**Kick-off: tracked surveillance robot with flipper arms**

Inspection teams, police units and university labs ask us for a remote-controlled robot that looks into buildings before people do. They order from our catalogue, fit their own camera and expect to service the machine themselves. We plan 100 a year.

What it has to do:
- Climb and descend 35° stairs with 180 mm risers, fully loaded, and stay put there when switched off.
- Carry 7.7 kg on top, on a VESA 75 pattern with M4 screws. The payload's cable must be able to pass into the body.
- Lift its own nose with that payload on board.
- Reach at least 1.2 m/s on the level.
- Keep going, or right itself, after landing upside down without a payload.
- Stop when the radio signal is lost.

Limits:
- Width 520 mm. Length 800 mm with the arms folded. Height 220 mm without payload.
- 25 kg without payload, for a two-person lift into a van.
- At least 35 mm of ground clearance between the tracks.
- Dust, grit and splashes, but no immersion.

Power is 24 V, to suit the chargers our customers own. We want two hours of mixed driving on one charge. A spare battery should go in within five minutes, with hand tools and with the payload left in place.

Parts and labour should stay under 4,000 euros. We are a small sheet-metal and machining shop. The tooling allowance is 2,000 euros for the whole product, and two fitters do all the assembly, so nothing should need special presses or long adjustment. Wearing parts should be things a customer can order and change.

## Design

**What the stair asks for**

On a 35° stair with 180 mm risers the nosings lie 180 / sin 35° = 314 mm apart. A wheel rolls easily over a riser only if its axle stands higher than the nosing. That means a machine over 360 mm high, and 220 is allowed, so the arms must lift the nose.

I reckon with 22.4 kg bare and 30.1 kg loaded. The climb takes 30.1 × 9.81 × sin 35° = 169 N. At a belt line of 85 mm, shared by two tracks, that is 7.2 N m per drive wheel; I specify 7.3. The flipper shaft carries what hangs ahead of it: about 25 kg, centred 0.27 m forward, or 66 N m. I specify 70.

**Short tracks and plain arms**

To keep two nosings always under its straight run, a track needs 2 × 314 = 628 mm between axles. With wheels of this size the robot would be 810 mm long, over the limit. I take 508 mm between axles and let the arms trail behind as an extra support.

The arms sit at the rear and fold forward beside the tracks. Each is 357 mm between its end centres. With the hull level their tips bear 351 mm ahead of the shaft, beyond the 0.27 m centre of mass, so pushing down raises the nose and not the tail.

Arms with tracks of their own would grip better. With the same 81 mm belt they would make the robot 578 mm wide, against 520 allowed. Plain arms give 467.

**One shaft, one flipper motor**

Separate arm drives would help on uneven ground. Each would have to lift alone, since one arm may land first. A second 2.5 kg gearmotor with its chain and sprockets takes the robot just past 25 kg. So both arms are keyed to one 19 mm C45 shaft, and the rear idlers spin freely on it.

The bought flipper gearmotor gives 32 N m. A #35 chain from 13 to 31 teeth, at 95 % efficiency, makes that 72 N m at 4.5 rpm; the current limit allows 95. At the limit the chain pulls 42 / 0.0199 = 2.1 kN on the gearhead, which takes 2.5 kN radially. In line with the shaft, the 200 mm unit would block a shaft that has to cross the 220 mm hull.

If one arm takes all 95 N m, its key presses on the steel hub with 10 kN over 18.8 × 2.4 mm, about 220 MPa. C45 yields at 300 or more, so it stands that. The arm is 25.4 mm HDPE, routed and pierced with holes. At the largest hole the bending stress is about 6 MPa before any notch effect, against a yield of about 25; creep and the hub screws' hold in the plastic have still to be worked out. Aluminium arms of the same shape would add about 1.7 kg.

**Drive motors that do not fit in line**

Each track motor with gearhead and brake is 181 mm long. Two end to end need 362 mm, and the hull has 220. They lie one behind the other, 62 and 140 mm behind the front axle, and drive through #25 chains outside the walls.

The chain is also needed for torque. The gearhead gives 4.1 N m, and 35:16 teeth make it 8.5 rated and 13.5 at the current limit. An 18-tooth pinion would give 7.6, which leaves next to nothing over the stair's 7.2 for belt losses. The wheels turn on a fixed 12.7 mm axle, so stair knocks do not bend the gearheads' shafts. Spring-applied brakes hold 0.5 × 12 × 35/16 = 13.1 N m per wheel against the 7.2 needed.

**Wheels from sheet**

A mould for a 164 mm wheel would cost several times the tooling allowance. Each wheel is therefore three HDPE layers, 11 + 16 + 11 mm, each milled in one set-up and bolted together. The two 11 mm layers of a drive wheel have no windows, as fingers could reach the chain through them; that costs 0.2 kg. The middle layer has ten teeth that stand through the windows of a bought rubber belt. The belt's 29 windows at 53.5 mm fix the axle distance: (29 − 10) / 2 × 53.5 = 508 mm. Bronze sleeves, as bought, are the bearings.

**Tensioning belt and chains**

The rear shaft runs in two milled 6061 blocks that slide in the hull. Moving them 8 mm aft takes up 16 mm, 1 % of the belt. Moving them 11 mm forward lets the belt over the teeth. Four screws through the tail pull them back and also hold the carrying strap. Spherical bearings let the two sides be set separately. Motors slide in slots to tension their chains, and a jack screw between the left block and the flipper gearhead carries that chain's pull.

**A folded hull with a belly hatch**

The hull is 3 mm 5052 sheet: a tray, a deck with the tail, and a rolled nose, welded and powder coated. Laser and press brake need no dedicated tools at 100 a year. The axle bosses are bored 13 mm for the 12.7 mm axle, which leaves room for weld pull.

A battery under the lid would mean removing the payload and twelve screws. It goes in from below instead, through a hatch with six screws, and sits in foam under a folded saddle. The lid has the VESA 75 nuts and a 16 mm cable hole, midway between the axles.

**Wiring**

The 24 V, 9.6 Ah pack feeds a power board with a 30 A fuse; the track motors are limited to 13 A each. The main switch cuts all drives, and their brakes then fall in. Bought controllers stop on signal loss. No wire runs to a wheel or an arm. The supply leads of battery, switch and track controller are 2.5 mm², and the battery lead has a loop so that the pack can come down before it is unplugged.

**Assembly and service**

1. Press nuts and studs, weld the hull, coat it.
2. Fit blocks, then the right, left and flipper motors. The last goes in tilted, shaft first.
3. Fit strap, rear shaft, sprockets and flipper chain, then front axle, drive wheels and their chains.
4. Add the idlers, roll on the belts, key on the arms, set the tension.
5. Fit saddle, electronics, battery, hatch and lid.

The arms come off from outside. A belt change also needs the lid off, to reach the jack screw.

**Check against the brief**

- Width: met, 467 mm over the arms against 520.
- Length: met, 690 mm folded, 698 with the belts fully taken up, against 800.
- Height: met, about 187 mm over the slack upper run against 220.
- Mass: met as drawn, against 25 kg. Hull 3.7, gearmotors 6.5, battery 2.4, electronics 0.3, running gear 6.1 and flipper assembly 3.4 make about 22.4 kg. That is over my specified 20.4 kg, which has to be corrected. The chain covers, the rim guards, the clutch and any slide rails must fit into the 2.6 kg left.
- Clearance: met, 39 mm against 35 at the flipper chain, the lowest point; 46 under the hatch.
- Speed: met, 1.22 m/s at rated torque against 1.2.
- 35° stairs, loaded: 4.1 × 35/16 × 0.95 = 8.5 N m against 7.2, which leaves 1.3 for belt losses and the drag of the trailing arms. Whatever they take beyond that must come from the 10 s overload, so long flights are to be tested, and so is tipping back with a tall payload. Nothing backs the belts between the wheels: how far a nosing presses them up beside the hull, and whether they need slide rails, must be settled before release.
- Holding when switched off: the brakes are strong enough, 13.1 N m against 7.2; the belts' grip on the nosings is to be tested.
- Nose lift with payload: met, 72 N m against 66 before friction at the arms' tips, and 95 at the current limit, or 79 if the clutch slips early, with the payload centred on its mount and the robot on level ground.
- Payload: screw pattern and cable hole met; the lid's stiffness under 7.7 kg on stairs is to be tested.
- Upside down: the bare lid and aerial stay inside the belts' outline, so it can drive. The landing itself and righting are to be tested.
- Signal loss, two hours' driving (an average of 4.8 A), five-minute battery change, dust and splashes: to be tested.
- 24 V: met; whether the customers' chargers suit a LiFePO4 pack is to be tested.
- Wearing parts: belts, chains and bronze sleeves are bought, so they can be ordered; changing them in the field is to be tested.
- Assembly: an ordinary press is enough for nuts, studs and sleeves; the time to set two belts and three chains is to be tested.
- Tooling and cost: not costed. Sheet-cut wheels, a folded hull and bought drives serve them. Before we build, parts and labour have to be priced against 4,000 euros and tools against 2,000, and the belt's maker asked whether its mould exists.

Weak spots: chains run in the open and need cleaning. They can also draw in fingers, so all three need screwed-on covers, with only 39 − 35 = 4 mm to spare under the flipper chain. Behind the drive wheels a cover has no room, as the chains reach 139.7 mm from the hull's middle and the turning screw heads begin at 141.2; there the wheels' closed plates stand in for it, but a hand can still reach round their rims, a gap that a guard must close. The flipper chain stands 10 mm above the hull's wall and slides up to 19 mm with its shaft. The covers' shape and fixings therefore have to be worked out. The flipper has no clutch, stop or angle sensor, so the operator must watch it. A tip can press on a hand with 95 / 0.357 = 266 N, so the arms move only while a sprung lever is held. It has to be on the transmitter, which the parts list lacks so far: let go, it returns to its middle, the controller stops the motor and the brake falls in. The gearhead's shock rating of 80 N m is 190 N m at the arms, but the chain then pulls 4 kN on bearings rated for 2.5, and one arm taking it all presses its key to about 440 MPa. Hard falls may do damage. A slipping clutch in the shaft sprocket must let go between 1.2 × 66 = 79 N m and 2500 × 0.047 = 118, which leaves its friction a fifth either way; its room and weight have to be worked out.

The model below does not have the chain covers, the rim guards, the clutch or the transmitter yet. We will not release it for building until all four are in.

design.py (build123d, millimetres) builds the pieces and their assembly, and ends with product, the parts list, where each made piece names the folder of its shop programs. Its other words: bodies: what moves as one, the first standing still; joins: how the copies of a body hold; joints: a tree, each at 0 in the pose drawn; couples: gears, screws, belts and cables; rolls: how it runs on the floor; cables: drawn only; order: each copy with the way it comes from, and how far; show: about six seconds of the product at work; along: threaded on before the wire is fixed; in_place: wound, tied or threaded where it sits; yearly: how many are made in a year; spec: the ratings, loads, sizes and flows of such a product; drives: what moves each axis; tools: tool points with their payload. Part 1 of 3:

FILE: design.py
"""Tracked surveillance robot with two rear flipper arms.

Hull coordinates: X forward, Y left, Z up, from the middle of the rear shaft.
"""

from math import acos, asin, atan, cos, degrees, hypot, pi, radians, sin, tan

from build123d import *


# ---- Axes and pose
WHEELBASE = 508
AXLE_HEIGHT = 91  # over the cleats
NOSE_UP = 44.5
LEFT, RIGHT = 1, -1
SIDES = (LEFT, RIGHT)
FRONT_TURN = {LEFT: 200, RIGHT: -16}  # of each drive wheel's first bolt; they stand six teeth apart

# ---- Hull
SHEET, SHEET_BEND = 3, 3  # 5052 sheet and its inner bend radius
THIN, THIN_BEND = 2, 2  # brackets
HULL_Y, HULL_Z = 113, 41  # half width, half depth
WALL_Y, FLOOR_Z, DECK_Z = HULL_Y - SHEET, SHEET - HULL_Z, HULL_Z - SHEET  # the inside faces
FLOOR_END, DECK_END, NOSE_X = 487, 480, 497
NOSE_R = (HULL_Z - FLOOR_Z) / 2
TAIL_X, RAMP_X, RAMP_ANGLE = -46, -8, 20
LAP, LAP_Y = 12, 104  # tongues of nose and tail that lie on the floor
OPENING_X, OPENING_Y, LOBE_R = (-15, 460), 105, 9  # in the deck
LID_X, LID_SCREW_Y, LID_SCREW_X = (-35, DECK_END), 99, (-25, 128, 228, 345, 470)  # motors, saddle and electronics go in between their lobes
LID_SCREWS = [(x, y) for x in LID_SCREW_X for y in (LID_SCREW_Y, -LID_SCREW_Y)] + [(LID_SCREW_X[0], 0), (LID_SCREW_X[-1], 0)]
GASKET, GASKET_SQUEEZED = 1.5, 1
LID_STOP_D, HATCH_STOP_D, GLUE_GAP = 8, 7, 0.1  # rings glued in the gaskets' holes, on which the screws clamp
LID_Z, HATCH_Z = HULL_Z + GASKET_SQUEEZED, -HULL_Z - GASKET_SQUEEZED  # their inner faces
HATCH_X, HATCH_L, HATCH_W = 173, 142, 190
BAY_L, BAY_W = 117, 166.5  # the battery's opening in the floor
HATCH_SCREWS = [(x, y) for x in (-48, 48) for y in (88.5, -88.5)] + [(-63.5, 0), (63.5, 0)]
HATCH_SINK = 6.72  # ISO 10642 M3
PAYLOAD_X, PAYLOAD_PITCH, PAYLOAD_HOLE = WHEELBASE / 2, 75, 16  # VESA 75 with M4 nuts, round a hole for the camera's cable; all blanked off
CLEAR = {3: 3.4, 4: 4.5, 5: 5.5}  # clearance holes
FITTED_HOLE = 5.1  # the M5 bolts of the wheels also centre their layers and sprockets
CLINCH_HOLE = {3: 4.2, 4: 5.4}
STANDOFF_HOLE, STUD_HOLE = 4.2, 4

# ---- Shafts and their fittings (inch stock)
SHAFT_BORE, AXLE_BORE, RUNNING = 19.05, 12.7, 0.05
SHAFT_D, AXLE_D = SHAFT_BORE - RUNNING, AXLE_BORE - RUNNING
SHAFT_EDGE, AXLE_EDGE, LEAD_IN = 1, 0.5, 0.4  # chamfers
END_PLAY = 0.2
KEY, KEYWAY_W, KEYSEAT_FLOOR, KEYWAY_TOP = 4.76, 4.8, 6.85, 11.8  # ANSI B17.1, 3/16 inch square
ARM_KEY_L, KEYSEAT_L, SPROCKET_KEY_L = 48, 51, 28  # square-cut keys bear along the whole of each hub
SPROCKET_SEAT_L = SPROCKET_KEY_L + KEYWAY_W + END_PLAY
COLLAR_D, COLLAR_W = 31.75, 11
AXLE_COLLAR_D, AXLE_COLLAR_W = 28, 13
SHAFT_SLEEVE_D, AXLE_SLEEVE_D, SLEEVE_L = 25.44, 15.9, 19  # SAE 841 sleeves, as sold oversize
BEARING_D, BEARING_W, BALL_D, BALL_W = 31.75, 14.3, 27.5, 16.7  # spherical plain bearing GEZ 012; it lets the shaft stand 6 degrees askew
THRUST_D, THRUST_T = 22.2, 3.2
SHIM_D, SHIM_T, SPACER_T = 28.6, 0.8, 1.6  # wider than the idlers' sleeves, so that they keep the idlers on them

# ---- Wheels and tracks
TRACK_Y, TRACK_W = 163, 81
WHEEL_R, PLATE_T, CORE_T, PLATE_EDGE = 82, 11, 16, 1
WHEEL_W = 2 * PLATE_T + CORE_T
WHEEL_IN, WHEEL_OUT = TRACK_Y - WHEEL_W / 2, TRACK_Y + WHEEL_W / 2
DRIVE_BORE, IDLER_BORE = 15.8, 25.35  # tight on their sleeves
SPOKES, RIM_BOLT_R, HUB_BOLTS, HUB_BOLT_R = 5, 66, 4, 21.5
WINDOW_OUT, WINDOW_OUT_R, WINDOW_IN, WINDOW_IN_R = 57, 16.5, 32, 3.2
WHEEL_TEETH, TOOTH_TIP_R, TOOTH_ROOT_W, TOOTH_TIP_W, TOOTH_FILLET = 10, 89.5, 10, 7.5, 3.2
TRACK_SLOTS, SLOT_L, SLOT_W = 29, 16, 18
SLOT_PITCH = 2 * WHEELBASE / (TRACK_SLOTS - WHEEL_TEETH)
TRACK_R = SLOT_PITCH * WHEEL_TEETH / (2 * pi)  # the cord line
BELT_T = 3.2
TRACK_BOW = (5, 10)  # of the upper and the lower run
CHEVRON = [(9, 14), (-6, 29), (-10.5, 24.5), (3, 11.5)]  # one half of its foot: along the run, across it
EDGE_CLEAT = [(-15, 31), (-7.5, 31), (-2.5, 40.3), (-10, 40.3)]
CLEAT_DRAFT, CLEAT_LEAD = 14, 0.14  # degrees; window pitches from a window to the next chevron
REAR_TURN = dict.fromkeys(SIDES, FRONT_TURN[RIGHT] + 180 / WHEEL_TEETH)  # the track sets the idlers half a tooth on

# ---- Flipper arms
ARM_L, ARM_T, ARM_ROOT_R, ARM_TIP_R, ARM_EDGE, ARM_HOLE_EDGE = 357, 25.4, 38, 25.5, 3, 1
ARM_HOLES = [(88, 51), (168, 46), (241, 40), (305, 33), (ARM_L, 25)]  # place, diameter
ARM_TURN = -NOSE_UP - degrees(asin((AXLE_HEIGHT - ARM_TIP_R) / ARM_L))
HUB_D, HUB_T, HUB_SCREWS, HUB_SCREW_R = 66, 15, 6, 24
HUB_NECK_D, HUB_NECK_L = 31, 11  # a neck on hubs and shaft sprocket runs inside the idler's bolts and locates it
HUB_Y = WHEEL_OUT + END_PLAY + HUB_NECK_L
ARM_Y = HUB_Y + HUB_T
SHAFT_END = ARM_Y + ARM_T

# ---- Front axle and tension blocks
BOSS_D, BOSS_BORE, BOSS_SPIGOT_D, BOSS_SCREW = 25.4, 13, 18, 14  # the bore leaves room for the pull of the welds
BOSS_L = WHEEL_IN - END_PLAY - THRUST_T - HULL_Y
AXLE_COLLAR_Y = WHEEL_OUT + 2 * THRUST_T + END_PLAY
AXLE_END, AXLE_FLAT, AXLE_FLAT_L = 202, 5.7, 12
AXLE_TURN = -90  # the set screws press from below, so that the robot's weight rests on the bores
BLOCK_X, BLOCK_H, BLOCK_T, BLOCK_TAPER = (-34, 36), 54, 17, (15, 8)  # it covers the wall's slots, and its taper clears the tail's ramp
BLOCK_BORE, BLOCK_SEAT, BLOCK_SHOULDER_D = BEARING_D - 0.03, (BALL_W + BEARING_W) / 2, 29.5  # the ball ends flush with the wall's inner face
LOCK_SCREWS = [(x, z) for x in (-14, 14) for z in (-22.5, 22.5)]
TENSION_Z, TENSION_Y = 10, WALL_Y - BLOCK_T / 2
TENSION_DEPTH, TENSION_DRILL = 17, 18.5
BLOCK_TRAVEL, SHAFT_SLOT_W = (-8, 11), 32.5  # aft it takes up 1 % of the track; forward the track passes over a wheel's teeth
STRAP_W, STRAP_T, STRAP_RISE, STRAP_BEND, STRAP_LEG_Y, STRAP_END_Y = 38, 2, 34, 4, 88, 115  # a hand draws it out to 55 from the tail
EYELET_D, EYELET_BARREL, EYELET_T, EYELET_H = 16, 7.5, 0.8, 3.1  # they grip the webbing, and the tension screws bear on the tail through them
STRAP_Z = (EYELET_H - STRAP_T) / 2

# ---- Gearmotors and chains
# gearhead, motor, brake and shaft as diameter and length; travel: in the wall's slots, to tension the chain
DRIVE_UNIT = dict(head=(52, 53), can=(68, 100), brake=(47, 28), shaft=(12, 27), key=4, seat=2.5, pilot=20, screw_r=20, tab_r=29, travel=(-3, 3))
FLIPPER_UNIT = dict(head=(60, 80), can=(54, 92), brake=(37, 28), shaft=(16, 25), key=5, seat=3, pilot=40, screw_r=35, tab_r=23, travel=(BLOCK_TRAVEL[0], 3), flange=12)
PILOT_L, MOTOR_THREAD, SHAFT_INSIDE, MOTOR_FIT = 2, 12, 22, 0.03
MOTOR_KEY_L, MOTOR_KEY_Z, FLIPPER_KEY_L, FLIPPER_KEY_Z = 18, 17.3, 20, 14  # DIN 6885; their middles from the gearhead's face
TAB_ANGLE, TAB_L, BRAKE_LEAD_Z = 20, 5, 10  # the motors' terminals stand so far before and behind the top
SLOT_COVER, SLOT_COVER_HOLE = (84, 62), 30  # one plate under the flipper motor's four screws
# bevel: of the teeth's sides, down from the tip and in from the face
CHAIN_25 = dict(pitch=6.35, roller=3.3, inner=3.18, plate=0.76, high=5.8, pin=2.3, long=7.9, bevel=(1.2, 0.7))  # ANSI #25
CHAIN_35 = dict(pitch=9.525, roller=5.08, inner=4.78, plate=1.25, high=8.8, pin=3.6, long=11.9, bevel=(4.5, 1.1))  # ANSI #35
WHEEL_SPROCKET_TEETH, DRIVE_PINION_TEETH, SHAFT_SPROCKET_TEETH, FLIPPER_PINION_TEETH = 35, 16, 31, 13
WHEEL_SPROCKET_T, WHEEL_SPROCKET_BORE, PINION_25_T, SPROCKET_35_T = 2.5, 28, 2.8, 4.3
THICK_WASHER, FLANGE_NUT = 2, 5
SPROCKET_Y = WHEEL_IN - THICK_WASHER - FLANGE_NUT  # outer face of the wheel's sprocket
DRIVE_CHAIN_Y, FLIPPER_CHAIN_Y = SPROCKET_Y - WHEEL_SPROCKET_T / 2, 126
SHAFT_SPROCKET_Y, FLIPPER_PINION_Y = WALL_Y + SHIM_T, 112.5  # the inner ends of their hubs
SHAFT_SPROCKET_W = WHEEL_IN - 2 * SPACER_T - SHAFT_SPROCKET_Y
# hub: diameter and length; keyway: width and top; middle: of the teeth, from the hub's end; screw: the set screw's size and place
DRIVE_PINION_SIZE = dict(chain=CHAIN_25, teeth=DRIVE_PINION_TEETH, thick=PINION_25_T, middle=PINION_25_T / 2, hub=(25, 12.8), bore=12, keyway=(4.04, 7.8), screw=(4, 7.8))
FLIPPER_PINION_SIZE = dict(chain=CHAIN_35, teeth=FLIPPER_PINION_TEETH, thick=SPROCKET_35_T, middle=FLIPPER_CHAIN_Y - FLIPPER_PINION_Y, hub=(28, 22), bore=16, keyway=(5.04, 10.3), screw=(4, 6.5))
SHAFT_SPROCKET_SIZE = dict(chain=CHAIN_35, teeth=SHAFT_SPROCKET_TEETH, thick=SPROCKET_35_T, middle=FLIPPER_CHAIN_Y - SHAFT_SPROCKET_Y, hub=(HUB_NECK_D, SHAFT_SPROCKET_W), bore=SHAFT_BORE, keyway=(KEYWAY_W, KEYWAY_TOP), screw=(5, 24))
KEY_TURN = ARM_TURN + 90
# chain, teeth of the large and the small sprocket, place of the motor from the large one, links, turn of the large one
LEFT_DRIVE = (CHAIN_25, WHEEL_SPROCKET_TEETH, DRIVE_PINION_TEETH, -139.95, 70, FRONT_TURN[LEFT])
RIGHT_DRIVE = (CHAIN_25, WHEEL_SPROCKET_TEETH, DRIVE_PINION_TEETH, -62.1, 46, FRONT_TURN[RIGHT])
FLIPPER_DRIVE = (CHAIN_35, SHAFT_SPROCKET_TEETH, FLIPPER_PINION_TEETH, 81.1, 40, KEY_TURN)
FLIPPER_X = FLIPPER_DRIVE[3]
MOTORS = [(LEFT, WHEELBASE + LEFT_DRIVE[3], DRIVE_UNIT), (RIGHT, WHEELBASE + RIGHT_DRIVE[3], DRIVE_UNIT), (LEFT, FLIPPER_X, FLIPPER_UNIT)]  # side, X, sizes

# ---- Fittings on the right wall (X, Z)
SWITCH_AT, SWITCH_HOLE, SWITCH_DEPTH, SWITCH_LEAN = (247, 3), 12.7, 24, 14
COVER_AT, COVER_L, COVER_H, COVER_T, COVER_SCREW_X = (289, 8.5), 60, 21, 5, 21
SERVICE_SLOT = (24, 10)  # for the controllers' set-up lead
SOCKET_AT, SOCKET_BODY, SOCKET_FLANGE, SOCKET_DEPTH, SOCKET_SCREW_X = (328, -15), (14, 18), (36, 24, 1.5), 14, 13
RADIO_SCREWS = [(106, 31), (134, 31), (208, 31), (106, -24), (130, -24), (165, -24), (208, -24)]

# ---- Battery and electrics
BATTERY, BATTERY_EDGE = (108, 160, 70), 4
BATTERY_SOCKET_AT, BATTERY_SOCKET, BATTERY_PLUG_L, BATTERY_PLUG_IN = (41, 58), (18, 14, 10.5), 16, 8  # XT60, on top of the pack, facing forward
XT60_PIN = 3.5
TAPE_W, TAPE_T, TAPE_GAP = 25, 1, 10  # the pull tape, and the gap between its two tails
PAD, PAD_X, PAD_T, PAD_SQUEEZED = (30, 64), 32, 6, 4  # two over the pack
LINER, LINER_T, LINER_SQUEEZED, LINER_Z, HATCH_LINER_X = (40, 60), 2, 1.4, -3, 34  # one at each side of the pack, two under it
BATTERY_Z, BATTERY_PLAY = HATCH_Z + LINER_SQUEEZED, 0.25
SADDLE_W, SADDLE_END_W, SADDLE_FOOT_Y, SADDLE_CORNER = 50, 70, 103, 3  # widths of its legs and of its end walls
SADDLE_X, SADDLE_Y = BATTERY[0] / 2 + BATTERY_PLAY + LINER_T, BATTERY[1] / 2 + TAPE_T + BATTERY_PLAY + LINER_T  # its inner faces
SADDLE_Z = BATTERY_Z + BATTERY[2] + PAD_SQUEEZED
SADDLE_STUDS = [(x, y) for x in (-12, 12) for y in (95, -95)]
RADIO_PLATE_X, RADIO_PLATE_Z = (100, 214), (-28.5, 35.5)
RECEIVER_AT, RECEIVER = (186, 2), (35, 20, 13)  # its plugs point up
PLATE_X, PLATE_L, PLATE_Y = 286, 86, (-85, 103)  # the electronics plate
PLATE_STUDS = [(x, y) for x in (-36, 36) for y in (97, -74)]
BOARD_Y, BOARD, BOARD_T, BOARD_HOLE = -8.5, (80, 76), 1.6, 3.2
BOARD_HOLES = [(x, y) for x in (-35, 35) for y in (-33, 33)] + [(0, 8)]
TRACK_ESC_Y, TRACK_ESC, TRACK_ESC_HOLES = 61, (75, 59), (38, 51)
FLIPPER_ESC_Y, FLIPPER_ESC, FLIPPER_ESC_HOLES = -66, (57, 35), (26, 29)
TERMINAL_PITCH, TERMINAL_H, HEADER, HEADER_H = 9, 13, (6, 7), 9
# on the controllers: the screw terminals, and the keyed headers
TRACK_TERMINALS = {name: (30, (k - 2.5) * TERMINAL_PITCH) for k, name in enumerate(("left +", "left -", "supply -", "supply +", "right +", "right -"))}
TRACK_HEADERS = {"left brake": (-32, -19), "left signal": (-32, -4), "right signal": (-32, 4), "right brake": (-32, 19)}
FLIPPER_TERMINALS = {f"{name} {pole}": (x, y) for name, x in (("supply", -23.5), ("motor", 23.5)) for pole, y in (("-", -10.5), ("+", TERMINAL_PITCH - 10.5))}
FLIPPER_HEADERS = {"signal": (-23.5, 10), "brake": (23.5, 10)}
TALL_STANDOFF = 8
BOARD_Z = FLOOR_Z + TALL_STANDOFF
# high: with the lead's plug in
XT60 = dict(body=(15.6, 8.1), bevel=2.5, high=24, pitch=7.2, hole=4.5, cup=4.8)
XT30 = dict(body=(10.2, 5.2), bevel=1.5, high=19, pitch=5, hole=1.8, cup=3.2)
MINI_FIT = dict(body=(23.8, 9.2), offset=1, high=32, pitch=10, hole=2.8, tails=4.4, pegs=(10.73, 1.85), peg=3)  # Molex Mini-Fit Sr. 42819
# on the board: kind, x, y and the way from pin 1, the minus pole at the bevelled end, to pin 2; no lead fits another's place
CONNECTORS = {"battery": (XT60, -31, 12, 270), "tracks": (XT60, 31, 12, 270), "charge": (XT30, -20, -30, 180), "flipper": (XT30, 20, -30, 0), "switch": (MINI_FIT, 2, -12, 0)}
LOGIC_PLUG_AT, LOGIC_PLUG_H, FUSE_AT, FUSE_PEG = (-8, 33), 10, (-24, -4), 2.4
AERIAL_AT, AERIAL_HOLE = (20, 40), 6.5


def polar(r, angle):
    return r * cos(radians(angle)), r * sin(radians(angle))


def four(length, width):
    return [(x * length / 2, y * width / 2) for x in (-1, 1) for y in (-1, 1)]


def moved(points, x, y):
    return [(a + x, b + y) for a, b in points]


def motor_screws(unit):
    return [polar(unit["screw_r"], angle) for angle in (45, 135, 225, 315)]


def tapered(x0, r0, x1, r1):
    """Two circles on the X axis and the tangents between them."""
    lean = degrees(acos((r0 - r1) / (x1 - x0)))
    (a, b), (c, d) = polar(r0, lean), polar(r1, lean)
    with BuildSketch() as outline:
        with BuildLine():
            Line((x0 + a, b), (x1 + c, d))
            ThreePointArc((x1 + c, d), (x1 + r1, 0), (x1 + c, -d))
            Line((x1 + c, -d), (x0 + a, -b))
            ThreePointArc((x0 + a, -b), (x0 - r0, 0), (x0 + a, b))
        make_face()
    return outline.sketch


# ======== Hull


def hull_profile(inset):
    """The side view of the skin that runs round nose, deck and tail; inset = SHEET is its inside."""
    low, high, back = FLOOR_Z + inset, HULL_Z - inset, TAIL_X + inset
    ramp = RAMP_X + inset * tan(radians(RAMP_ANGLE / 2))
    with BuildSketch() as profile:
        with BuildLine():
            FilletPolyline((NOSE_X, low), (ramp, low), (back, low + (ramp - back) * tan(radians(RAMP_ANGLE))), (back, high), (NOSE_X, high), radius=SHEET_BEND + SHEET - inset)
            ThreePointArc((NOSE_X, high), (NOSE_X + NOSE_R - inset, (low + high) / 2), (NOSE_X, low))
        make_face()
    return profile.sketch


def wall_cutouts(side):
    """Slots and holes of one side wall, as (X, Z)."""
    slide, middle = BLOCK_TRAVEL[1] - BLOCK_TRAVEL[0], sum(BLOCK_TRAVEL) / 2
    with BuildSketch() as cuts:
        with Locations((WHEELBASE, 0)):
            Circle(BOSS_SPIGOT_D / 2 + 0.1)
        with Locations((middle, 0)):
            SlotCenterToCenter(slide, SHAFT_SLOT_W)
            with Locations(*LOCK_SCREWS):
                SlotCenterToCenter(slide, CLEAR[4])
        for x, unit in [(x, unit) for on, x, unit in MOTORS if on == side]:
            aft, fore = unit["travel"]
            with Locations((x + (aft + fore) / 2, 0)):
                SlotCenterToCenter(fore - aft, unit["pilot"] + 0.5)
                with Locations(*motor_screws(unit)):
                    SlotCenterToCenter(fore - aft, CLEAR[5])
        if side == RIGHT:
            with Locations(SWITCH_AT):
                Circle(SWITCH_HOLE / 2)
            with Locations(COVER_AT):
                SlotOverall(*SERVICE_SLOT)
                with GridLocations(2 * COVER_SCREW_X, 0, 2, 1):
                    Circle(CLINCH_HOLE[3] / 2)
            with Locations(SOCKET_AT):
                RectangleRounded(SOCKET_BODY[0] + 0.5, SOCKET_BODY[1] + 0.5, 1.5)
                with GridLocations(2 * SOCKET_SCREW_X, 0, 2, 1):
                    Circle(CLINCH_HOLE[3] / 2)
            with Locations(*RADIO_SCREWS):
                Circle(CLEAR[3] / 2)
    return cuts.sketch


def floor_cutouts():
    with BuildSketch() as cuts:
        with Locations((HATCH_X, 0)):
            RectangleRounded(BAY_L, BAY_W, 5)
            with Locations(*HATCH_SCREWS):
                Circle(CLINCH_HOLE[3] / 2)
        with Locations(*moved(SADDLE_STUDS, HATCH_X, 0), *moved(PLATE_STUDS, PLATE_X, 0)):
            Circle(STUD_HOLE / 2)
    return cuts.sketch


def make_hull_tray():
    """Floor and both side walls, folded from one blank."""
    bend_top = FLOOR_Z + SHEET_BEND
    with BuildPart() as tray:
        with BuildSketch(Plane.YZ):
            RectangleRounded(2 * HULL_Y, 2 * HULL_Z, SHEET_BEND + SHEET)
            RectangleRounded(2 * WALL_Y, -2 * FLOOR_Z, SHEET_BEND, mode=Mode.SUBTRACT)
            with Locations((0, bend_top)):
                Rectangle(3 * HULL_Y, 3 * HULL_Z, align=(Align.CENTER, Align.MIN), mode=Mode.SUBTRACT)
        extrude(amount=FLOOR_END)
        for side, start in ((LEFT, -HULL_Y), (RIGHT, WALL_Y)):
            with BuildSketch(Plane.XZ.offset(start)):
                add(hull_profile(SHEET))
                add(wall_cutouts(side), mode=Mode.SUBTRACT)
            extrude(amount=SHEET, dir=(0, -1, 0))
        with BuildSketch(Plane.XY.offset(-HULL_Z)):
            add(floor_cutouts())
        extrude(amount=SHEET, mode=Mode.SUBTRACT)
    return tray.part


def deck_opening():
    """The opening under the lid, with a lobe for each screw along its sides."""
    with BuildSketch() as opening:
        with Locations((sum(OPENING_X) / 2, 0)):
            Rectangle(OPENING_X[1] - OPENING_X[0], 2 * OPENING_Y)
        with Locations(*[(x, side * (LID_SCREW_Y + LOBE_R)) for x in LID_SCREW_X[1:-1] for side in SIDES]):
            SlotCenterToCenter(2 * LOBE_R, 2 * LOBE_R, rotation=90, mode=Mode.SUBTRACT)
        fillet([v for v in opening.vertices() if abs(v.Y) > OPENING_Y - 0.1], 5)
    return opening.sketch


def make_hull_deck():
    """The top frame and the tail, folded from one blank."""
    with BuildPart() as deck:
        with BuildSketch(Plane.XZ):
            add(hull_profile(0))
            add(hull_profile(SHEET), mode=Mode.SUBTRACT)
            Rectangle(2 * WHEELBASE, 2 * HULL_Z, align=(Align.MIN, Align.MAX), mode=Mode.SUBTRACT)
            with Locations((DECK_END, 0)):
                Rectangle(WHEELBASE, 3 * HULL_Z, align=(Align.MIN, Align.CENTER), mode=Mode.SUBTRACT)
        extrude(amount=HULL_Y, both=True)
        with Locations((0, 0, FLOOR_Z)):
            Box(LAP, 2 * LAP_Y, SHEET, align=(Align.MIN, Align.CENTER, Align.MIN))
        with BuildSketch(Plane.XY.offset(DECK_Z)):
            add(deck_opening())
            with Locations(*LID_SCREWS):
                Circle(CLINCH_HOLE[4] / 2)
        extrude(amount=SHEET, mode=Mode.SUBTRACT)
        with BuildSketch(Plane.YZ.offset(TAIL_X)):
            with GridLocations(2 * TENSION_Y, 2 * TENSION_Z, 2, 2):
                Circle(CLEAR[5] / 2)
        extrude(amount=SHEET, mode=Mode.SUBTRACT)
    return deck.part


def make_hull_nose():
    with BuildPart() as nose:
        with BuildSketch(Plane.XZ):
            add(hull_profile(0))
            add(hull_profile(SHEET), mode=Mode.SUBTRACT)
            with Locations((DECK_END, 0)):
                Rectangle(2 * WHEELBASE, 3 * HULL_Z, align=(Align.MAX, Align.CENTER), mode=Mode.SUBTRACT)
            with Locations((FLOOR_END, 0)):
                Rectangle(WHEELBASE, 2 * HULL_Z, align=Align.MAX, mode=Mode.SUBTRACT)
        extrude(amount=HULL_Y, both=True)
        with Locations((FLOOR_END, 0, FLOOR_Z)):
            Box(LAP, 2 * LAP_Y, SHEET, align=(Align.MAX, Align.CENTER, Align.MIN))
    return nose.part


BASE = (Align.CENTER, Align.CENTER, Align.MIN)
TOP = (Align.CENTER, Align.CENTER, Align.MAX)


def rims(part, radius):
    """The circular edges of that radius."""
    return part.edges().filter_by(GeomType.CIRCLE).filter_by(lambda e: abs(e.radius - radius) < 1e-3)


def make_axle_boss():
    with BuildPart() as boss:
        Cylinder(BOSS_D / 2, BOSS_L, align=BASE)
        Cylinder(BOSS_SPIGOT_D / 2, SHEET, align=TOP)
        Hole(BOSS_BORE / 2)
        ends = boss.edges().filter_by(GeomType.CIRCLE).group_by(Axis.Z)
        chamfer(ends[0] + ends[-1], LEAD_IN)
        with BuildSketch(Plane.YZ):
            with Locations((0, BOSS_SCREW)):
                Circle(5 / 2)
        extrude(amount=BOSS_D, mode=Mode.SUBTRACT)
    return boss.part


def lid_outline():
    with BuildSketch() as outline:
        with Locations((sum(LID_X) / 2, 0)):
            RectangleRounded(LID_X[1] - LID_X[0], 2 * HULL_Y, 5)
        with Locations(*LID_SCREWS):
            Circle(CLEAR[4] / 2, mode=Mode.SUBTRACT)
    return outline.sketch


PAYLOAD_SCREWS = moved(four(PAYLOAD_PITCH, PAYLOAD_PITCH), PAYLOAD_X, 0)


def make_lid():
    with BuildPart() as lid:
        with BuildSketch():
            add(lid_outline())
            with Locations(AERIAL_AT):
                Circle(AERIAL_HOLE / 2, mode=Mode.SUBTRACT)
            with Locations(*PAYLOAD_SCREWS):
                Circle(CLINCH_HOLE[4] / 2, mode=Mode.SUBTRACT)
            with Locations((PAYLOAD_X, 0)):
                Circle(PAYLOAD_HOLE / 2, mode=Mode.SUBTRACT)
        extrude(amount=SHEET)
    return lid.part


def make_lid_gasket():
    with BuildPart() as gasket:
        with BuildSketch():
            add(lid_outline())
            add(deck_opening(), mode=Mode.SUBTRACT)
            with Locations(*LID_SCREWS):
                Circle((LID_STOP_D + GLUE_GAP) / 2, mode=Mode.SUBTRACT)
        extrude(amount=GASKET)
    return gasket.part


def make_hatch():
    """Its outer face is on top."""
    with BuildPart() as hatch:
        with BuildSketch():
            RectangleRounded(HATCH_L, HATCH_W, 4)
        extrude(amount=SHEET)
        with Locations(*[(x, y, SHEET) for x, y in HATCH_SCREWS]):
            CounterSinkHole(CLEAR[3] / 2, HATCH_SINK / 2, counter_sink_angle=90)
    return hatch.part


def make_hatch_gasket():
    with BuildPart() as gasket:
        with BuildSketch():
            RectangleRounded(HATCH_L, HATCH_W, 4)
            RectangleRounded(BAY_L, BAY_W, 5, mode=Mode.SUBTRACT)
            with Locations(*HATCH_SCREWS):
                Circle((HATCH_STOP_D + GLUE_GAP) / 2, mode=Mode.SUBTRACT)
        extrude(amount=GASKET)
    return gasket.part


def make_battery_saddle():
    """A top hat over the battery, whose feet stand on z = 0, with a wall before and behind the pack that reaches down into the bay."""
    leg, end, crown = SADDLE_Y + THIN / 2, SADDLE_X + THIN / 2, SADDLE_Z - FLOOR_Z + THIN / 2
    with BuildPart() as saddle:
        with BuildSketch(Plane.YZ):
            with BuildLine():
                FilletPolyline((-SADDLE_FOOT_Y, THIN / 2), (-leg, THIN / 2), (-leg, crown), (leg, crown), (leg, THIN / 2), (SADDLE_FOOT_Y, THIN / 2), radius=THIN_BEND + THIN / 2)
            trace(line_width=THIN)
        extrude(amount=SADDLE_W / 2, both=True)
        with BuildSketch(Plane.XZ):
            with BuildLine():
                FilletPolyline((-end, -SHEET), (-end, crown), (end, crown), (end, -SHEET), radius=THIN_BEND + THIN / 2)
            trace(line_width=THIN)
        extrude(amount=SADDLE_END_W / 2, both=True)
        fillet([e for e in saddle.edges().filter_by(Axis.Z) if hypot(abs(e.center().X) - SADDLE_W / 2, abs(e.center().Y) - SADDLE_END_W / 2) < 0.1], SADDLE_CORNER)
        with Locations(*SADDLE_STUDS):
            Cylinder(CLEAR[4] / 2, THIN, align=BASE, mode=Mode.SUBTRACT)
    return saddle.part


def foam(size, thick):
    with BuildPart() as pad:
        with BuildSketch():
            RectangleRounded(*size, 3)
        extrude(amount=thick)
    return pad.part


def make_battery_pad():
    return foam(PAD, PAD_T)


def make_battery_liner():
    return foam(LINER, LINER_T)


def make_pull_tape():
    """Stuck over the top and the sides of the pack, whose underside is z = 0; its two tails lie free there, to draw the pack out by."""
    side, low, high = (BATTERY[1] + TAPE_T) / 2, -TAPE_T / 2, BATTERY[2] + TAPE_T / 2
    with BuildPart() as tape:
        with BuildSketch(Plane.YZ):
            with BuildLine():
                FilletPolyline((-TAPE_GAP / 2, low), (-side, low), (-side, high), (side, high), (side, low), (TAPE_GAP / 2, low), radius=BATTERY_EDGE + TAPE_T / 2)
            trace(line_width=TAPE_T)
        extrude(amount=TAPE_W / 2, both=True)
    return tape.part


PLATE_STANDOFFS = moved(BOARD_HOLES, 0, BOARD_Y) + moved(four(*TRACK_ESC_HOLES), 0, TRACK_ESC_Y) + moved(four(*FLIPPER_ESC_HOLES), 0, FLIPPER_ESC_Y)


def make_electronics_plate():
    """Carries the power board and both controllers, all open from above."""
    with BuildPart() as plate:
        with BuildSketch():
            with Locations((0, sum(PLATE_Y) / 2)):
                RectangleRounded(PLATE_L, PLATE_Y[1] - PLATE_Y[0], 4)
            with Locations(*PLATE_STUDS):
                Circle(CLEAR[4] / 2, mode=Mode.SUBTRACT)
            with Locations(*PLATE_STANDOFFS):
                Circle(STANDOFF_HOLE / 2, mode=Mode.SUBTRACT)
        extrude(amount=THIN)
    return plate.part


def make_radio_plate():
    """Carries the receiver on the right wall, with room for a camera's transmitter."""
    with BuildPart() as plate:
        with BuildSketch():
            with Locations((RADIO_PLATE_X[0], RADIO_PLATE_Z[0])):
                RectangleRounded(RADIO_PLATE_X[1] - RADIO_PLATE_X[0], RADIO_PLATE_Z[1] - RADIO_PLATE_Z[0], 3, align=Align.MIN)
            with Locations(*RADIO_SCREWS):
                Circle(CLINCH_HOLE[3] / 2, mode=Mode.SUBTRACT)
        extrude(amount=THIN)
    return plate.part


def make_slot_cover():
    with BuildPart() as cover:
        with BuildSketch():
            RectangleRounded(*SLOT_COVER, 3)
            Circle(SLOT_COVER_HOLE / 2, mode=Mode.SUBTRACT)
            with Locations(*motor_screws(FLIPPER_UNIT)):
                Circle(CLEAR[5] / 2, mode=Mode.SUBTRACT)
        extrude(amount=THIN)
    return cover.part


def make_service_cover():
    with BuildPart() as cover:
        with BuildSketch():
            RectangleRounded(COVER_L, COVER_H, 2)
            with GridLocations(2 * COVER_SCREW_X, 0, 2, 1):
                Circle(3.6 / 2, mode=Mode.SUBTRACT)
        extrude(amount=COVER_T)
    return cover.part


def make_tension_block():
    """The face that slides on the wall is on top; the hole in its front takes the flipper chain's jack screw."""
    rear, front = BLOCK_X
    half = [(front, BLOCK_H / 2), (rear + BLOCK_TAPER[0], BLOCK_H / 2), (rear, BLOCK_H / 2 - BLOCK_TAPER[1])]
    with BuildPart() as block:
        with BuildSketch():
            Polygon(*half, *[(x, -y) for x, y in half[::-1]], align=None)
        extrude(amount=-BLOCK_T)
        CounterBoreHole(BLOCK_SHOULDER_D / 2, BLOCK_BORE / 2, BLOCK_SEAT)
        chamfer(rims(block, BLOCK_BORE / 2).sort_by(Axis.Z)[-1], LEAD_IN)
        with Locations(*LOCK_SCREWS):
            Hole(4 / 2)
        for x, outward, screws in ((rear, -1, 2), (front, 1, 1)):
            with Locations(Plane((x, 0, -BLOCK_T / 2), x_dir=(0, 1, 0), z_dir=(outward, 0, 0))), GridLocations(2 * TENSION_Z, 0, screws, 1):
                CounterBoreHole(4.2 / 2, 5 / 2, TENSION_DEPTH, TENSION_DRILL)
    return block.part


def make_strap():
    """Its feet lie on z = 0."""
    low, high = STRAP_T / 2, STRAP_T / 2 + STRAP_RISE
    half = [(STRAP_LEG_Y, high), (STRAP_LEG_Y, low), (STRAP_END_Y, low)]
    with BuildPart() as strap:
        with BuildSketch(Plane.XZ):
            with BuildLine():
                FilletPolyline(*[(-x, z) for x, z in half[::-1]], *half, radius=STRAP_BEND + STRAP_T / 2)
            trace(line_width=STRAP_T)
        extrude(amount=STRAP_W / 2, both=True)
        with GridLocations(2 * TENSION_Y, 2 * TENSION_Z, 2, 2):
            Cylinder(EYELET_BARREL / 2, STRAP_T, align=BASE, mode=Mode.SUBTRACT)
    return strap.part


# ======== Shafts and arms


def make_rear_shaft():
    """Its three keyseats lie in line along +X; +Z is the chain's end."""
    with BuildPart() as shaft:
        Cylinder(SHAFT_D / 2, 2 * SHAFT_END)
        chamfer(shaft.edges().filter_by(GeomType.CIRCLE), SHAFT_EDGE)
        with BuildSketch(Plane.YZ.offset(KEYSEAT_FLOOR)):
            with Locations((0, SHAFT_END), (0, -SHAFT_END)):
                SlotOverall(2 * KEYSEAT_L, KEYWAY_W, rotation=90)
            with Locations((0, SHAFT_SPROCKET_Y + SHAFT_SPROCKET_W / 2)):
                SlotOverall(SPROCKET_SEAT_L, KEYWAY_W, rotation=90)
        extrude(amount=KEY, mode=Mode.SUBTRACT)
    return shaft.part


def make_front_axle():
    with BuildPart() as axle:
        Cylinder(AXLE_D / 2, 2 * AXLE_END)
        chamfer(axle.edges().filter_by(GeomType.CIRCLE), AXLE_EDGE)
        with Locations(*[(AXLE_FLAT, 0, side * (HULL_Y + BOSS_SCREW)) for side in SIDES]):
            Box(AXLE_D, AXLE_D, AXLE_FLAT_L, align=(Align.MIN, Align.CENTER, Align.CENTER), mode=Mode.SUBTRACT)
    return axle.part


def make_arm():
    """Along X, with its bore along Y and its keyway upward."""
    with BuildPart() as arm:
        with BuildSketch(Plane.XZ):
            add(tapered(0, ARM_ROOT_R, ARM_L, ARM_TIP_R))
        extrude(amount=ARM_T / 2, both=True)
        fillet([e for f in arm.faces().filter_by(Axis.Y) for e in f.edges()], ARM_EDGE)
        with BuildSketch(Plane.XZ):
            for x, d in ARM_HOLES:
                with Locations((x, 0)):
                    Circle(d / 2)
        extrude(amount=ARM_T, both=True, mode=Mode.SUBTRACT)
        chamfer([e for f in arm.faces().filter_by(Axis.Y) for w in f.inner_wires() for e in w.edges()], ARM_HOLE_EDGE)
        with BuildSketch(Plane.XZ):
            Circle(SHAFT_BORE / 2)
            Rectangle(KEYWAY_W, KEYWAY_TOP, align=(Align.CENTER, Align.MIN))
            with PolarLocations(HUB_SCREW_R, HUB_SCREWS):
                Circle(5 / 2)
        extrude(amount=ARM_T, both=True, mode=Mode.SUBTRACT)
        Cylinder(6 / 2, 3 * ARM_ROOT_R, mode=Mode.SUBTRACT)
    return arm.part


def make_arm_hub():
    """The arm lies on top; the neck below lengthens the keyway."""
    with BuildPart() as hub:
        Cylinder(HUB_D / 2, HUB_T)
        with Locations((0, 0, -HUB_T / 2)):
            Cylinder(HUB_NECK_D / 2, HUB_NECK_L, align=TOP)
        Hole(SHAFT_BORE / 2)
        chamfer(rims(hub, HUB_D / 2) + rims(hub, SHAFT_BORE / 2) + rims(hub, HUB_NECK_D / 2).sort_by(Axis.Z)[:1], LEAD_IN)
        Box(KEYWAY_TOP, KEYWAY_W, HUB_T + 2 * HUB_NECK_L, align=(Align.MIN, Align.CENTER, Align.CENTER), mode=Mode.SUBTRACT)
        with PolarLocations(HUB_SCREW_R, HUB_SCREWS, start_angle=90):
            Hole(CLEAR[5] / 2)
        with BuildSketch(Plane.YZ):
            Circle(6 / 2)
        extrude(amount=HUB_D, mode=Mode.SUBTRACT)
    return hub.part


# ======== Wheels and tracks

RIM_HOLES = [polar(RIM_BOLT_R, 360 / SPOKES * k) for k in range(SPOKES)]
HUB_HOLES = [polar(HUB_BOLT_R, 360 / HUB_BOLTS * k) for k in range(HUB_BOLTS)]


def wheel_windows():
    with BuildSketch() as windows:
        with PolarLocations(0, SPOKES, start_angle=180 / SPOKES):
            add(tapered(WINDOW_IN, WINDOW_IN_R, WINDOW_OUT, WINDOW_OUT_R))
    return windows.sketch


def side_plate(bore, windows=True):
    """Its outer face is on top."""
    with BuildPart() as plate:
        with BuildSketch():
            Circle(WHEEL_R)
            if windows:
                add(wheel_windows(), mode=Mode.SUBTRACT)
        extrude(amount=PLATE_T)
        chamfer(plate.faces().sort_by(Axis.Z)[-1].edges(), PLATE_EDGE)
        Hole(bore / 2)
        chamfer(rims(plate, bore / 2).sort_by(Axis.Z)[-1], LEAD_IN)
        with Locations(*RIM_HOLES, *HUB_HOLES):
            Hole(FITTED_HOLE / 2)
    return plate.part


def toothed_core(bore):
    with BuildPart() as core:
        with BuildSketch() as outline:
            Circle(WHEEL_R)
            with PolarLocations(0, WHEEL_TEETH, start_angle=180 / WHEEL_TEETH):
                Polygon((WHEEL_R - 1, -TOOTH_ROOT_W / 2), (TOOTH_TIP_R, -TOOTH_TIP_W / 2), (TOOTH_TIP_R, TOOTH_TIP_W / 2), (WHEEL_R - 1, TOOTH_ROOT_W / 2), align=None)
            fillet([v for v in outline.vertices() if hypot(v.X, v.Y) < WHEEL_R + 0.1 and abs(v.Y) > 0.1], TOOTH_FILLET)
            add(wheel_windows(), mode=Mode.SUBTRACT)
            Circle(bore / 2, mode=Mode.SUBTRACT)
            with Locations(*RIM_HOLES, *HUB_HOLES):
                Circle(FITTED_HOLE / 2, mode=Mode.SUBTRACT)
        extrude(amount=CORE_T)
        chamfer(rims(core, bore / 2).sort_by(Axis.Z)[-1], LEAD_IN)
    return core.part


def make_drive_plate():
    """Closed, so that no finger reaches the chain through the wheel."""
    return side_plate(DRIVE_BORE, windows=False)


def make_idler_plate():
    return side_plate(IDLER_BORE)


def make_drive_core():
    return toothed_core(DRIVE_BORE)


def make_idler_core():
    return toothed_core(IDLER_BORE)


def track_line(radius):
    """The track's path at that radius on the wheels, from the top of the idler; both runs bow outward."""
    (a, b), (c, d) = (polar(radius, 90 + degrees(2 * atan(2 * bow / WHEELBASE))) for bow in TRACK_BOW)
    with BuildLine() as path:
        ThreePointArc((a, b), (WHEELBASE / 2, radius + TRACK_BOW[0]), (WHEELBASE - a, b))
        ThreePointArc((WHEELBASE - a, b), (WHEELBASE + radius, 0), (WHEELBASE - c, -d))
        ThreePointArc((WHEELBASE - c, -d), (WHEELBASE / 2, -radius - TRACK_BOW[1]), (c, -d))
        ThreePointArc((c, -d), (-radius, 0), (a, b))
    return path.edges()


def track_band(outer, inner):
    with BuildSketch() as band:
        make_face(track_line(outer))
        make_face(track_line(inner), mode=Mode.SUBTRACT)
    return band.sketch


def on_track(cord, pitches):
    """So many window pitches on from the first tooth of the drive wheel: x the way the track runs, z outward."""
    first = cord[0].length + TRACK_R * radians(90 - FRONT_TURN[RIGHT] - 180 / WHEEL_TEETH) - TRACK_R * 2 * atan(2 * TRACK_BOW[0] / WHEELBASE)
    whole = sum(arc.length for arc in cord)
    run = (first + whole * pitches / TRACK_SLOTS) % whole
    for arc in cord:
        if run <= arc.length:
            along = arc % (run / arc.length)
            return Plane(arc @ (run / arc.length), x_dir=along, z_dir=(-along.Y, along.X, 0))
        run -= arc.length


def make_track():
    """Moulded rubber on a fabric ply, with a window for each tooth and two chevrons to a window."""
    cord = track_line(TRACK_R)
    with BuildPart() as cleats:
        with BuildSketch():
            Polygon(*CHEVRON, *[(x, -y) for x, y in CHEVRON[::-1]], align=None)
            Polygon(*EDGE_CLEAT, align=None)
            Polygon(*[(x, -y) for x, y in EDGE_CLEAT[::-1]], align=None)
        extrude(amount=AXLE_HEIGHT - TRACK_R + 0.1, taper=CLEAT_DRAFT)
    with BuildPart() as track:
        with Locations(*[on_track(cord, k / 2 + CLEAT_LEAD) for k in range(2 * TRACK_SLOTS)]):
            add(cleats.part)
        extrude(track_band(AXLE_HEIGHT, WHEEL_R), amount=TRACK_W / 2, both=True, mode=Mode.INTERSECT)
        extrude(track_band(TRACK_R + BELT_T / 2, TRACK_R - BELT_T / 2), amount=TRACK_W / 2, both=True)
        extrude(track_band(TRACK_R, WHEEL_R), amount=WHEEL_W / 2, both=True)  # the band that the wheels run on
        with Locations(*[on_track(cord, k) for k in range(TRACK_SLOTS)]):
            Box(SLOT_L, SLOT_W, 4 * BELT_T, mode=Mode.SUBTRACT)
    return track.part


# ======== Chain drives


def pitch_radius(chain, teeth):
    return chain["pitch"] / (2 * sin(pi / teeth))


def tip_radius(chain, teeth):
    return chain["pitch"] * (0.6 + 1 / tan(pi / teeth)) / 2


def roller_gap(chain, teeth):
    """Half of the ISO 606 tooth gap that lies on +X, midway between its limits: the centres of seat and flank, and the flank's foot and top."""
    roller, tip = chain["roller"], tip_radius(chain, teeth)
    seat_r, seat_angle = 0.505 * roller + 0.035 * roller ** (1 / 3), 130 - 90 / teeth
    flank_r = roller * (0.12 * (teeth + 2) + 0.008 * (teeth**2 + 180)) / 2
    seat, into_tooth = Vector(pitch_radius(chain, teeth), 0), Vector(polar(1, 180 - seat_angle / 2))
    flank = seat + into_tooth * (seat_r + flank_r)
    back = degrees(acos((flank.length**2 + tip**2 - flank_r**2) / (2 * flank.length * tip)))
    return seat, flank, seat + into_tooth * seat_r, (flank.normalized() * tip).rotate(Axis.Z, -back)


def below(p):
    return Vector(p.X, -p.Y)


def toothed_disc(chain, teeth, thick):
    """About z = 0, with the teeth bevelled on both sides."""
    seat, flank, foot, top = roller_gap(chain, teeth)
    seat_r, flank_r, tip, (down, inward) = (foot - seat).length, (foot - flank).length, tip_radius(chain, teeth), chain["bevel"]
    with BuildLine() as tooth:
        RadiusArc(below(top), below(foot), -flank_r)
        ThreePointArc(below(foot), (seat.X - seat_r, 0), foot)
        RadiusArc(foot, top, -flank_r)
        RadiusArc(top, below(top).rotate(Axis.Z, 360 / teeth), -tip)
    half = [(0, thick / 2), (tip - down, thick / 2), (tip + down / 4, thick / 2 - 1.25 * inward)]
    with BuildPart() as disc:
        with BuildSketch():
            with BuildLine():
                add([e.rotate(Axis.Z, 360 / teeth * k) for k in range(teeth) for e in tooth.edges()])
            make_face()
        extrude(amount=thick / 2, both=True)
        with BuildSketch(Plane.XZ):
            Polygon(*[(r, -z) for r, z in half], *half[::-1], align=None)
        revolve(axis=Axis.Z, mode=Mode.INTERSECT)
    return disc.part


def make_wheel_sprocket():
    teeth = toothed_disc(CHAIN_25, WHEEL_SPROCKET_TEETH, WHEEL_SPROCKET_T)
    with BuildPart() as sprocket:
        with Locations((0, 0, WHEEL_SPROCKET_T / 2)):
            add(teeth)
        Hole(WHEEL_SPROCKET_BORE / 2)
        with Locations(*HUB_HOLES):
            Hole(FITTED_HOLE / 2)
    return sprocket.part


def hub_sprocket(chain, teeth, thick, middle, hub, bore, keyway, screw):
    """The hub stands on z = 0; the keyway lies along +X and the set screw along +Y."""
    disc = toothed_disc(chain, teeth, thick)
    with BuildPart() as sprocket:
        Cylinder(hub[0] / 2, hub[1], align=BASE)
        chamfer(rims(sprocket, hub[0] / 2), LEAD_IN)
        with Locations((0, 0, middle)):
            add(disc)
        Hole(bore / 2)
        chamfer(rims(sprocket, bore / 2), LEAD_IN)
        Box(keyway[1], keyway[0], hub[1], align=(Align.MIN, Align.CENTER, Align.MIN), mode=Mode.SUBTRACT)
        with BuildSketch(Plane((0, 0, screw[1]), z_dir=(0, 1, 0))):
            Circle(screw[0] / 2)
        extrude(amount=hub[0] / 2, mode=Mode.SUBTRACT)
    return sprocket.part


def make_shaft_sprocket():
    return hub_sprocket(**SHAFT_SPROCKET_SIZE)


def make_drive_pinion():
    return hub_sprocket(**DRIVE_PINION_SIZE)


def make_flipper_pinion():
    return hub_sprocket(**FLIPPER_PINION_SIZE)


def chain_pins(chain, large, small, reach, links, turn):
    """The pins of a chain round a sprocket at the origin and a smaller one at x = reach, and the turn of the smaller."""
    big, little = pitch_radius(chain, large), pitch_radius(chain, small)
    leave = degrees(acos((big - little) / abs(reach)))
    on_big, on_little = large * (1 - leave / 180), small * leave / 180
    straight = (links - on_big - on_little) / 2
    flip = 180 * (reach < 0)
    at_big = lambda a: Vector(polar(big, a + flip))
    at_little = lambda a: Vector(reach, 0) + Vector(polar(little, a + flip))
    pins, start = [], (turn - flip - leave) * large / 360 % 1
    for k in range(links):
        n = start + k
        if n <= on_big:
            pins.append(at_big(leave + n * 360 / large))
        elif (n := n - on_big) <= straight:
            pins.append(at_big(-leave) + (at_little(-leave) - at_big(-leave)) * (n / straight))
        elif (n := n - straight) <= on_little:
            pins.append(at_little(seat := n * 360 / small - leave))
        else:
            pins.append(at_little(leave) + (at_big(leave) - at_little(leave)) * ((n - on_little) / straight))
    return pins, (seat + flip) % (360 / small)


def roller_chain(drive):
    size, (pins, _) = drive[0], chain_pins(*drive)
    links = [Plane((a + b) / 2, x_dir=b - a, z_dir=(0, 0, 1)).location for a, b in zip(pins, pins[1:] + pins[:1])]
    with BuildPart() as chain:
        for layer, high in enumerate((size["high"], 0.86 * size["high"])):  # inner, then outer plates
            low = size["inner"] / 2 + layer * size["plate"]
            with BuildSketch(Plane.XY.offset(low), Plane.XY.offset(-low - size["plate"])):
                with Locations(*links[layer::2]):
                    Rectangle(size["pitch"], 0.7 * high)
                with Locations(*pins):
                    Circle(high / 2)
            extrude(amount=size["plate"])
        for d, long in ((size["roller"], size["inner"]), (size["pin"], size["long"])):
            with Locations(*pins):
                Cylinder(d / 2, long)
    return chain.part


def make_left_chain():
    return roller_chain(LEFT_DRIVE)


def make_right_chain():
    return roller_chain(RIGHT_DRIVE)


def make_flipper_chain():
    return roller_chain(FLIPPER_DRIVE)


def gearmotor(unit):
    """Gearhead, motor and brake; the mounting face is z = 0, the shaft points up, the terminals lie toward +Y."""
    (head_d, head_l), (can_d, can_l), (brake_d, brake_l) = unit["head"], unit["can"], unit["brake"]
    back = -head_l - can_l
    with BuildPart() as motor:
        Cylinder(head_d / 2, head_l, align=TOP)
        with Locations((0, 0, -head_l)):
            Cylinder(can_d / 2, can_l, align=TOP)
        with Locations((0, 0, back)):
            Cylinder(brake_d / 2, brake_l, align=TOP)
            chamfer(motor.edges().filter_by(GeomType.CIRCLE).group_by(Axis.Z)[0], 2)
            with PolarLocations(unit["tab_r"], 2, 90 - TAB_ANGLE, 4 * TAB_ANGLE):
                Box(4, 5, TAB_L, align=TOP)
        if "flange" in unit:
            with BuildSketch():
                RectangleRounded(head_d, head_d, 4)
            extrude(amount=-unit["flange"])
        Cylinder(unit["pilot"] / 2, PILOT_L, align=BASE)
        with Locations((0, 0, back + 18)), PolarLocations(can_d / 2, 4, start_angle=45):
            Box(4, 14, 7, mode=Mode.SUBTRACT)  # brush vents
        with Locations((0, 0, PILOT_L)):
            Cylinder((unit["shaft"][0] + RUNNING) / 2, PILOT_L + SHAFT_INSIDE + 0.1, align=TOP, mode=Mode.SUBTRACT)
        with Locations(*motor_screws(unit)):
            Cylinder(5 / 2, MOTOR_THREAD, align=TOP, mode=Mode.SUBTRACT)
    return motor.part


def make_drive_motor():
    return gearmotor(DRIVE_UNIT)


def make_flipper_motor():
    return gearmotor(FLIPPER_UNIT)


def seat_floor(unit):
    return unit["shaft"][0] / 2 - unit["seat"]


def motor_shaft(unit, seat_z, seat_l):
    """Its keyseat lies along +X."""
    diameter, long = unit["shaft"]
    with BuildPart() as shaft:
        with Locations((0, 0, long)):
            Cylinder((diameter - MOTOR_FIT) / 2, long + SHAFT_INSIDE, align=TOP)
        chamfer(shaft.edges().filter_by(GeomType.CIRCLE), 0.5)
        with BuildSketch(Plane.YZ.offset(seat_floor(unit))):
            with Locations((0, seat_z)):
                SlotOverall(seat_l, unit["key"], rotation=90)
        extrude(amount=unit["key"], mode=Mode.SUBTRACT)
    return shaft.part


def make_drive_motor_shaft():
    return motor_shaft(DRIVE_UNIT, MOTOR_KEY_Z, MOTOR_KEY_L)


def make_flipper_motor_shaft():
    return motor_shaft(FLIPPER_UNIT, FLIPPER_KEY_Z, FLIPPER_KEY_L + FLIPPER_UNIT["key"])


# ======== Bought fittings


def ring(bore, outside, long):
    with BuildPart() as part:
        Cylinder(outside / 2, long, align=BASE)
        Hole(bore / 2)
        if long > 10:
            chamfer(part.edges().filter_by(GeomType.CIRCLE), 0.3)
    return part.part


def make_flanged_sleeve():
    with BuildPart() as sleeve:
        Cylinder(THRUST_D / 2, THRUST_T, align=BASE)
        Cylinder(AXLE_SLEEVE_D / 2, SLEEVE_L, align=TOP)
        Hole(AXLE_BORE / 2)
        chamfer(sleeve.edges().filter_by(GeomType.CIRCLE).group_by(Axis.Z)[0], 0.3)
    return sleeve.part


def make_block_bearing():
    """The outer ring; z = 0 is the middle of the ball."""
    with BuildPart() as outer:
        Cylinder(BEARING_D / 2, BEARING_W)
        chamfer(outer.edges().filter_by(GeomType.CIRCLE), LEAD_IN)
        Sphere((BALL_D + RUNNING) / 2, mode=Mode.SUBTRACT)
    return outer.part

def make_bearing_ball():
    with BuildPart() as ball:
        Sphere(BALL_D / 2)
        Cylinder(BALL_D, BALL_W, mode=Mode.INTERSECT)
        Hole(SHAFT_BORE / 2)
    return ball.part


def make_strap_eyelet():
    """Its barrel stands on z = 0."""
    with BuildPart() as eyelet:
        Cylinder(EYELET_BARREL / 2, EYELET_H, align=BASE)
        with Locations((0, 0, EYELET_H)):
            Cylinder(EYELET_D / 2, EYELET_T, align=TOP)
        Hole(CLEAR[5] / 2)
    return eyelet.part


def make_blanking_plug():
    """z = 0 is the lid's top; a lip snaps under the lid."""
    with BuildPart() as plug:
        Cylinder(PAYLOAD_HOLE / 2 + 2, 1.5, align=BASE)
        chamfer(plug.edges().sort_by(Axis.Z)[-1], 1)
        Cylinder(PAYLOAD_HOLE / 2, SHEET, align=TOP)
        with Locations((0, 0, -SHEET)):
            Cone(PAYLOAD_HOLE / 2 - 0.5, PAYLOAD_HOLE / 2 + 0.7, 2.5, align=TOP)
        Cylinder(PAYLOAD_HOLE / 2 - 2, 2 * SHEET, align=TOP, mode=Mode.SUBTRACT)
    return plug.part


def set_collar(bore, outside, wide):
    """Its tapped hole lies along +X."""
    with BuildPart() as collar:
        Cylinder(outside / 2, wide)
        chamfer(collar.edges().filter_by(GeomType.CIRCLE), 0.8)
        Hole(bore / 2)
        with BuildSketch(Plane.YZ):
            Circle(6 / 2)
        extrude(amount=outside, mode=Mode.SUBTRACT)
    return collar.part


def make_motor_key():
    """It lies along Z, on x = 0."""
    with BuildPart() as key:
        with BuildSketch(Plane.YZ):
            SlotOverall(MOTOR_KEY_L, DRIVE_UNIT["key"], rotation=90)
        extrude(amount=DRIVE_UNIT["key"])
    return key.part


def square_key(side, long):
    """It lies along Z, on x = 0."""
    with BuildPart() as key:
        Box(side, side, long, align=(Align.MIN, Align.CENTER, Align.CENTER))
    return key.part


def make_battery():
    with BuildPart() as battery:
        Box(*BATTERY, align=BASE)
        fillet(battery.edges(), BATTERY_EDGE)
        with Locations(Location((*BATTERY_SOCKET_AT, BATTERY[2] + BATTERY_SOCKET[2] / 2), (0, 0, 90))):
            Box(*BATTERY_SOCKET, align=(Align.CENTER, Align.MIN, Align.CENTER))
            Box(XT60["body"][0] - 0.04, BATTERY_PLUG_IN, XT60["body"][1] - 0.04, align=(Align.CENTER, Align.MIN, Align.CENTER), mode=Mode.SUBTRACT)
            with GridLocations(XT60["pitch"], 0, 2, 1):
                Cylinder(XT60_PIN / 2, BATTERY_PLUG_IN, rotation=(-90, 0, 0), align=BASE)
    return battery.part


def make_battery_plug():
    with BuildPart() as plug:
        Box(XT60["body"][0], BATTERY_PLUG_L, XT60["body"][1])
        with GridLocations(XT60["pitch"], 0, 2, 1):
            Cylinder(XT60_PIN / 2, BATTERY_PLUG_L, rotation=(90, 0, 0), mode=Mode.SUBTRACT)
    return plug.part


def controller(size, holes, sink_x, sink, fins, terminals, headers, capacitors=0):
    """A board with its heat sink, screw terminals and headers."""
    with BuildPart() as unit:
        Box(*size, BOARD_T, align=BASE)
        with Locations(*four(*holes)):
            Hole(BOARD_HOLE / 2)
        with Locations((sink_x, 0, BOARD_T)):
            Box(*sink[:2], 4, align=BASE)
            with GridLocations(0, (sink[1] - 2) / (fins - 1), 1, fins):
                Box(sink[0], 2, sink[2], align=BASE)
        if capacitors:
            with Locations((17, 0, BOARD_T)), GridLocations(0, 11, 1, capacitors):
                Cylinder(4, 12, align=BASE)
        with Locations(*[(x, y, BOARD_T) for x, y in terminals.values()]):
            Box(10, TERMINAL_PITCH, TERMINAL_H - 2, align=BASE)
            Cylinder(3, TERMINAL_H, align=BASE)
        with Locations(*[(x, y, BOARD_T) for x, y in headers.values()]):
            Box(*HEADER, HEADER_H, align=BASE)
    return unit.part


def make_track_controller():
    return controller(TRACK_ESC, TRACK_ESC_HOLES, -7, (36, 42, 15), 9, TRACK_TERMINALS, TRACK_HEADERS, capacitors=4)


def make_flipper_controller():
    return controller(FLIPPER_ESC, FLIPPER_ESC_HOLES, 0, (30, 20, 12), 5, FLIPPER_TERMINALS, FLIPPER_HEADERS)


def make_receiver():
    with BuildPart() as receiver:
        Box(*RECEIVER, align=BASE)
        fillet(receiver.edges().filter_by(Axis.Z), 1.5)
        chamfer(receiver.faces().sort_by(Axis.Z)[-1].edges(), 0.8)
    return receiver.part


def make_aerial():
    """A stub on a bulkhead socket; z = 0 is the lid's top."""
    with BuildPart() as aerial:
        Cylinder(4.5, 32, align=BASE)
        fillet(aerial.edges().sort_by(Axis.Z)[-1], 3)
        with BuildSketch():
            RegularPolygon(5, 6, major_radius=False)
        extrude(amount=6)
        Cylinder(6 / 2, 9, align=TOP)
    return aerial.part


def make_main_switch():
    """z = 0 is the inside of the wall; the lever leans toward +Y."""
    with BuildPart() as switch:
        Box(16, 29, SWITCH_DEPTH - 6, align=TOP)
        with GridLocations(0, 18, 1, 2):
            Box(6, 4, SWITCH_DEPTH, align=TOP)
        Cylinder(12 / 2, 9, align=BASE)
        with Locations(Location((0, 0, 8), (-SWITCH_LEAN, 0, 0))):
            Cylinder(2, 18, align=BASE)
    return switch.part


def make_switch_boot():
    """A rubber boot moulded on the switch's nut; z = 0 is the outside of the wall."""
    with BuildPart() as boot:
        with BuildSketch():
            RegularPolygon(8, 6, major_radius=False, rotation=30)
        extrude(amount=4)
        Cylinder(7.5, 9, align=BASE)
        fillet(boot.edges().sort_by(Axis.Z)[-1], 2)
        with Locations(Location((0, 0, 8 - SHEET), (-SWITCH_LEAN, 0, 0))):
            Cone(5, 3.6, 19, align=BASE)
            with Locations((0, 0, 19)):
                Sphere(3.5)
            Cylinder(2.1, 18.2, align=BASE, mode=Mode.SUBTRACT)
        Cylinder(12 / 2, 6.5, align=BASE, mode=Mode.SUBTRACT)
    return boot.part


def make_charge_socket():
    """z = 0 is the outside of the wall."""
    with BuildPart() as socket:
        with BuildSketch():
            RectangleRounded(*SOCKET_FLANGE[:2], 3)
            with GridLocations(2 * SOCKET_SCREW_X, 0, 2, 1):
                Circle(CLEAR[3] / 2, mode=Mode.SUBTRACT)
        extrude(amount=SOCKET_FLANGE[2])
        with BuildSketch():
            RectangleRounded(*SOCKET_BODY, 1.5)
        extrude(amount=-SOCKET_DEPTH)
        with Locations((0, 0, SOCKET_FLANGE[2])):
            Box(8, 14, 10, align=TOP, mode=Mode.SUBTRACT)
    return socket.part


def make_charge_plug():
    """An elbow plug; z = 0 is the socket's face."""
    with BuildPart() as plug:
        with BuildSketch():
            Polygon((-7, -9), (5, -9), (5, 14), (-5, 14), (-7, 7), align=None)
        extrude(amount=9)
        with Locations((-14, 0.5, 2)):
            Box(16, 13, 7, align=BASE)
        Box(8.04, 14.04, 9, align=TOP)
        with Locations((-22, 0.5, 5.5)):
            Box(8, 9, 4)
    return plug.part


def make_plug_cap():
    with BuildPart() as cap:
        Box(7, 13, 7)
        fillet(cap.edges().filter_by(Axis.X), 1)
        with Locations((1.5, 0, 0)):
            Box(4, 9, 4, mode=Mode.SUBTRACT)
    return cap.part


def connector_tails(kind):
    """x, y and hole of all that a connector puts through the board."""
    if kind is not MINI_FIT:
        return [(side * kind["pitch"] / 2, 0, kind["hole"]) for side in SIDES]
    return [(x, y, kind["hole"]) for x, y in four(kind["pitch"], kind["tails"])] + [(side * kind["pegs"][0], kind["pegs"][1], kind["peg"]) for side in SIDES]


def make_power_board():
    with BuildPart() as board:
        with BuildSketch():
            RectangleRounded(*BOARD, 3)
            with Locations(*BOARD_HOLES):
                Circle(BOARD_HOLE / 2, mode=Mode.SUBTRACT)
            for kind, x, y, turn in CONNECTORS.values():
                for a, b, hole in connector_tails(kind):
                    with Locations(Location((x, y), turn) * Pos(a, b)):
                        Circle(hole / 2, mode=Mode.SUBTRACT)
            with Locations(FUSE_AT):
                Circle(FUSE_PEG / 2, mode=Mode.SUBTRACT)
        extrude(amount=BOARD_T)
    return board.part
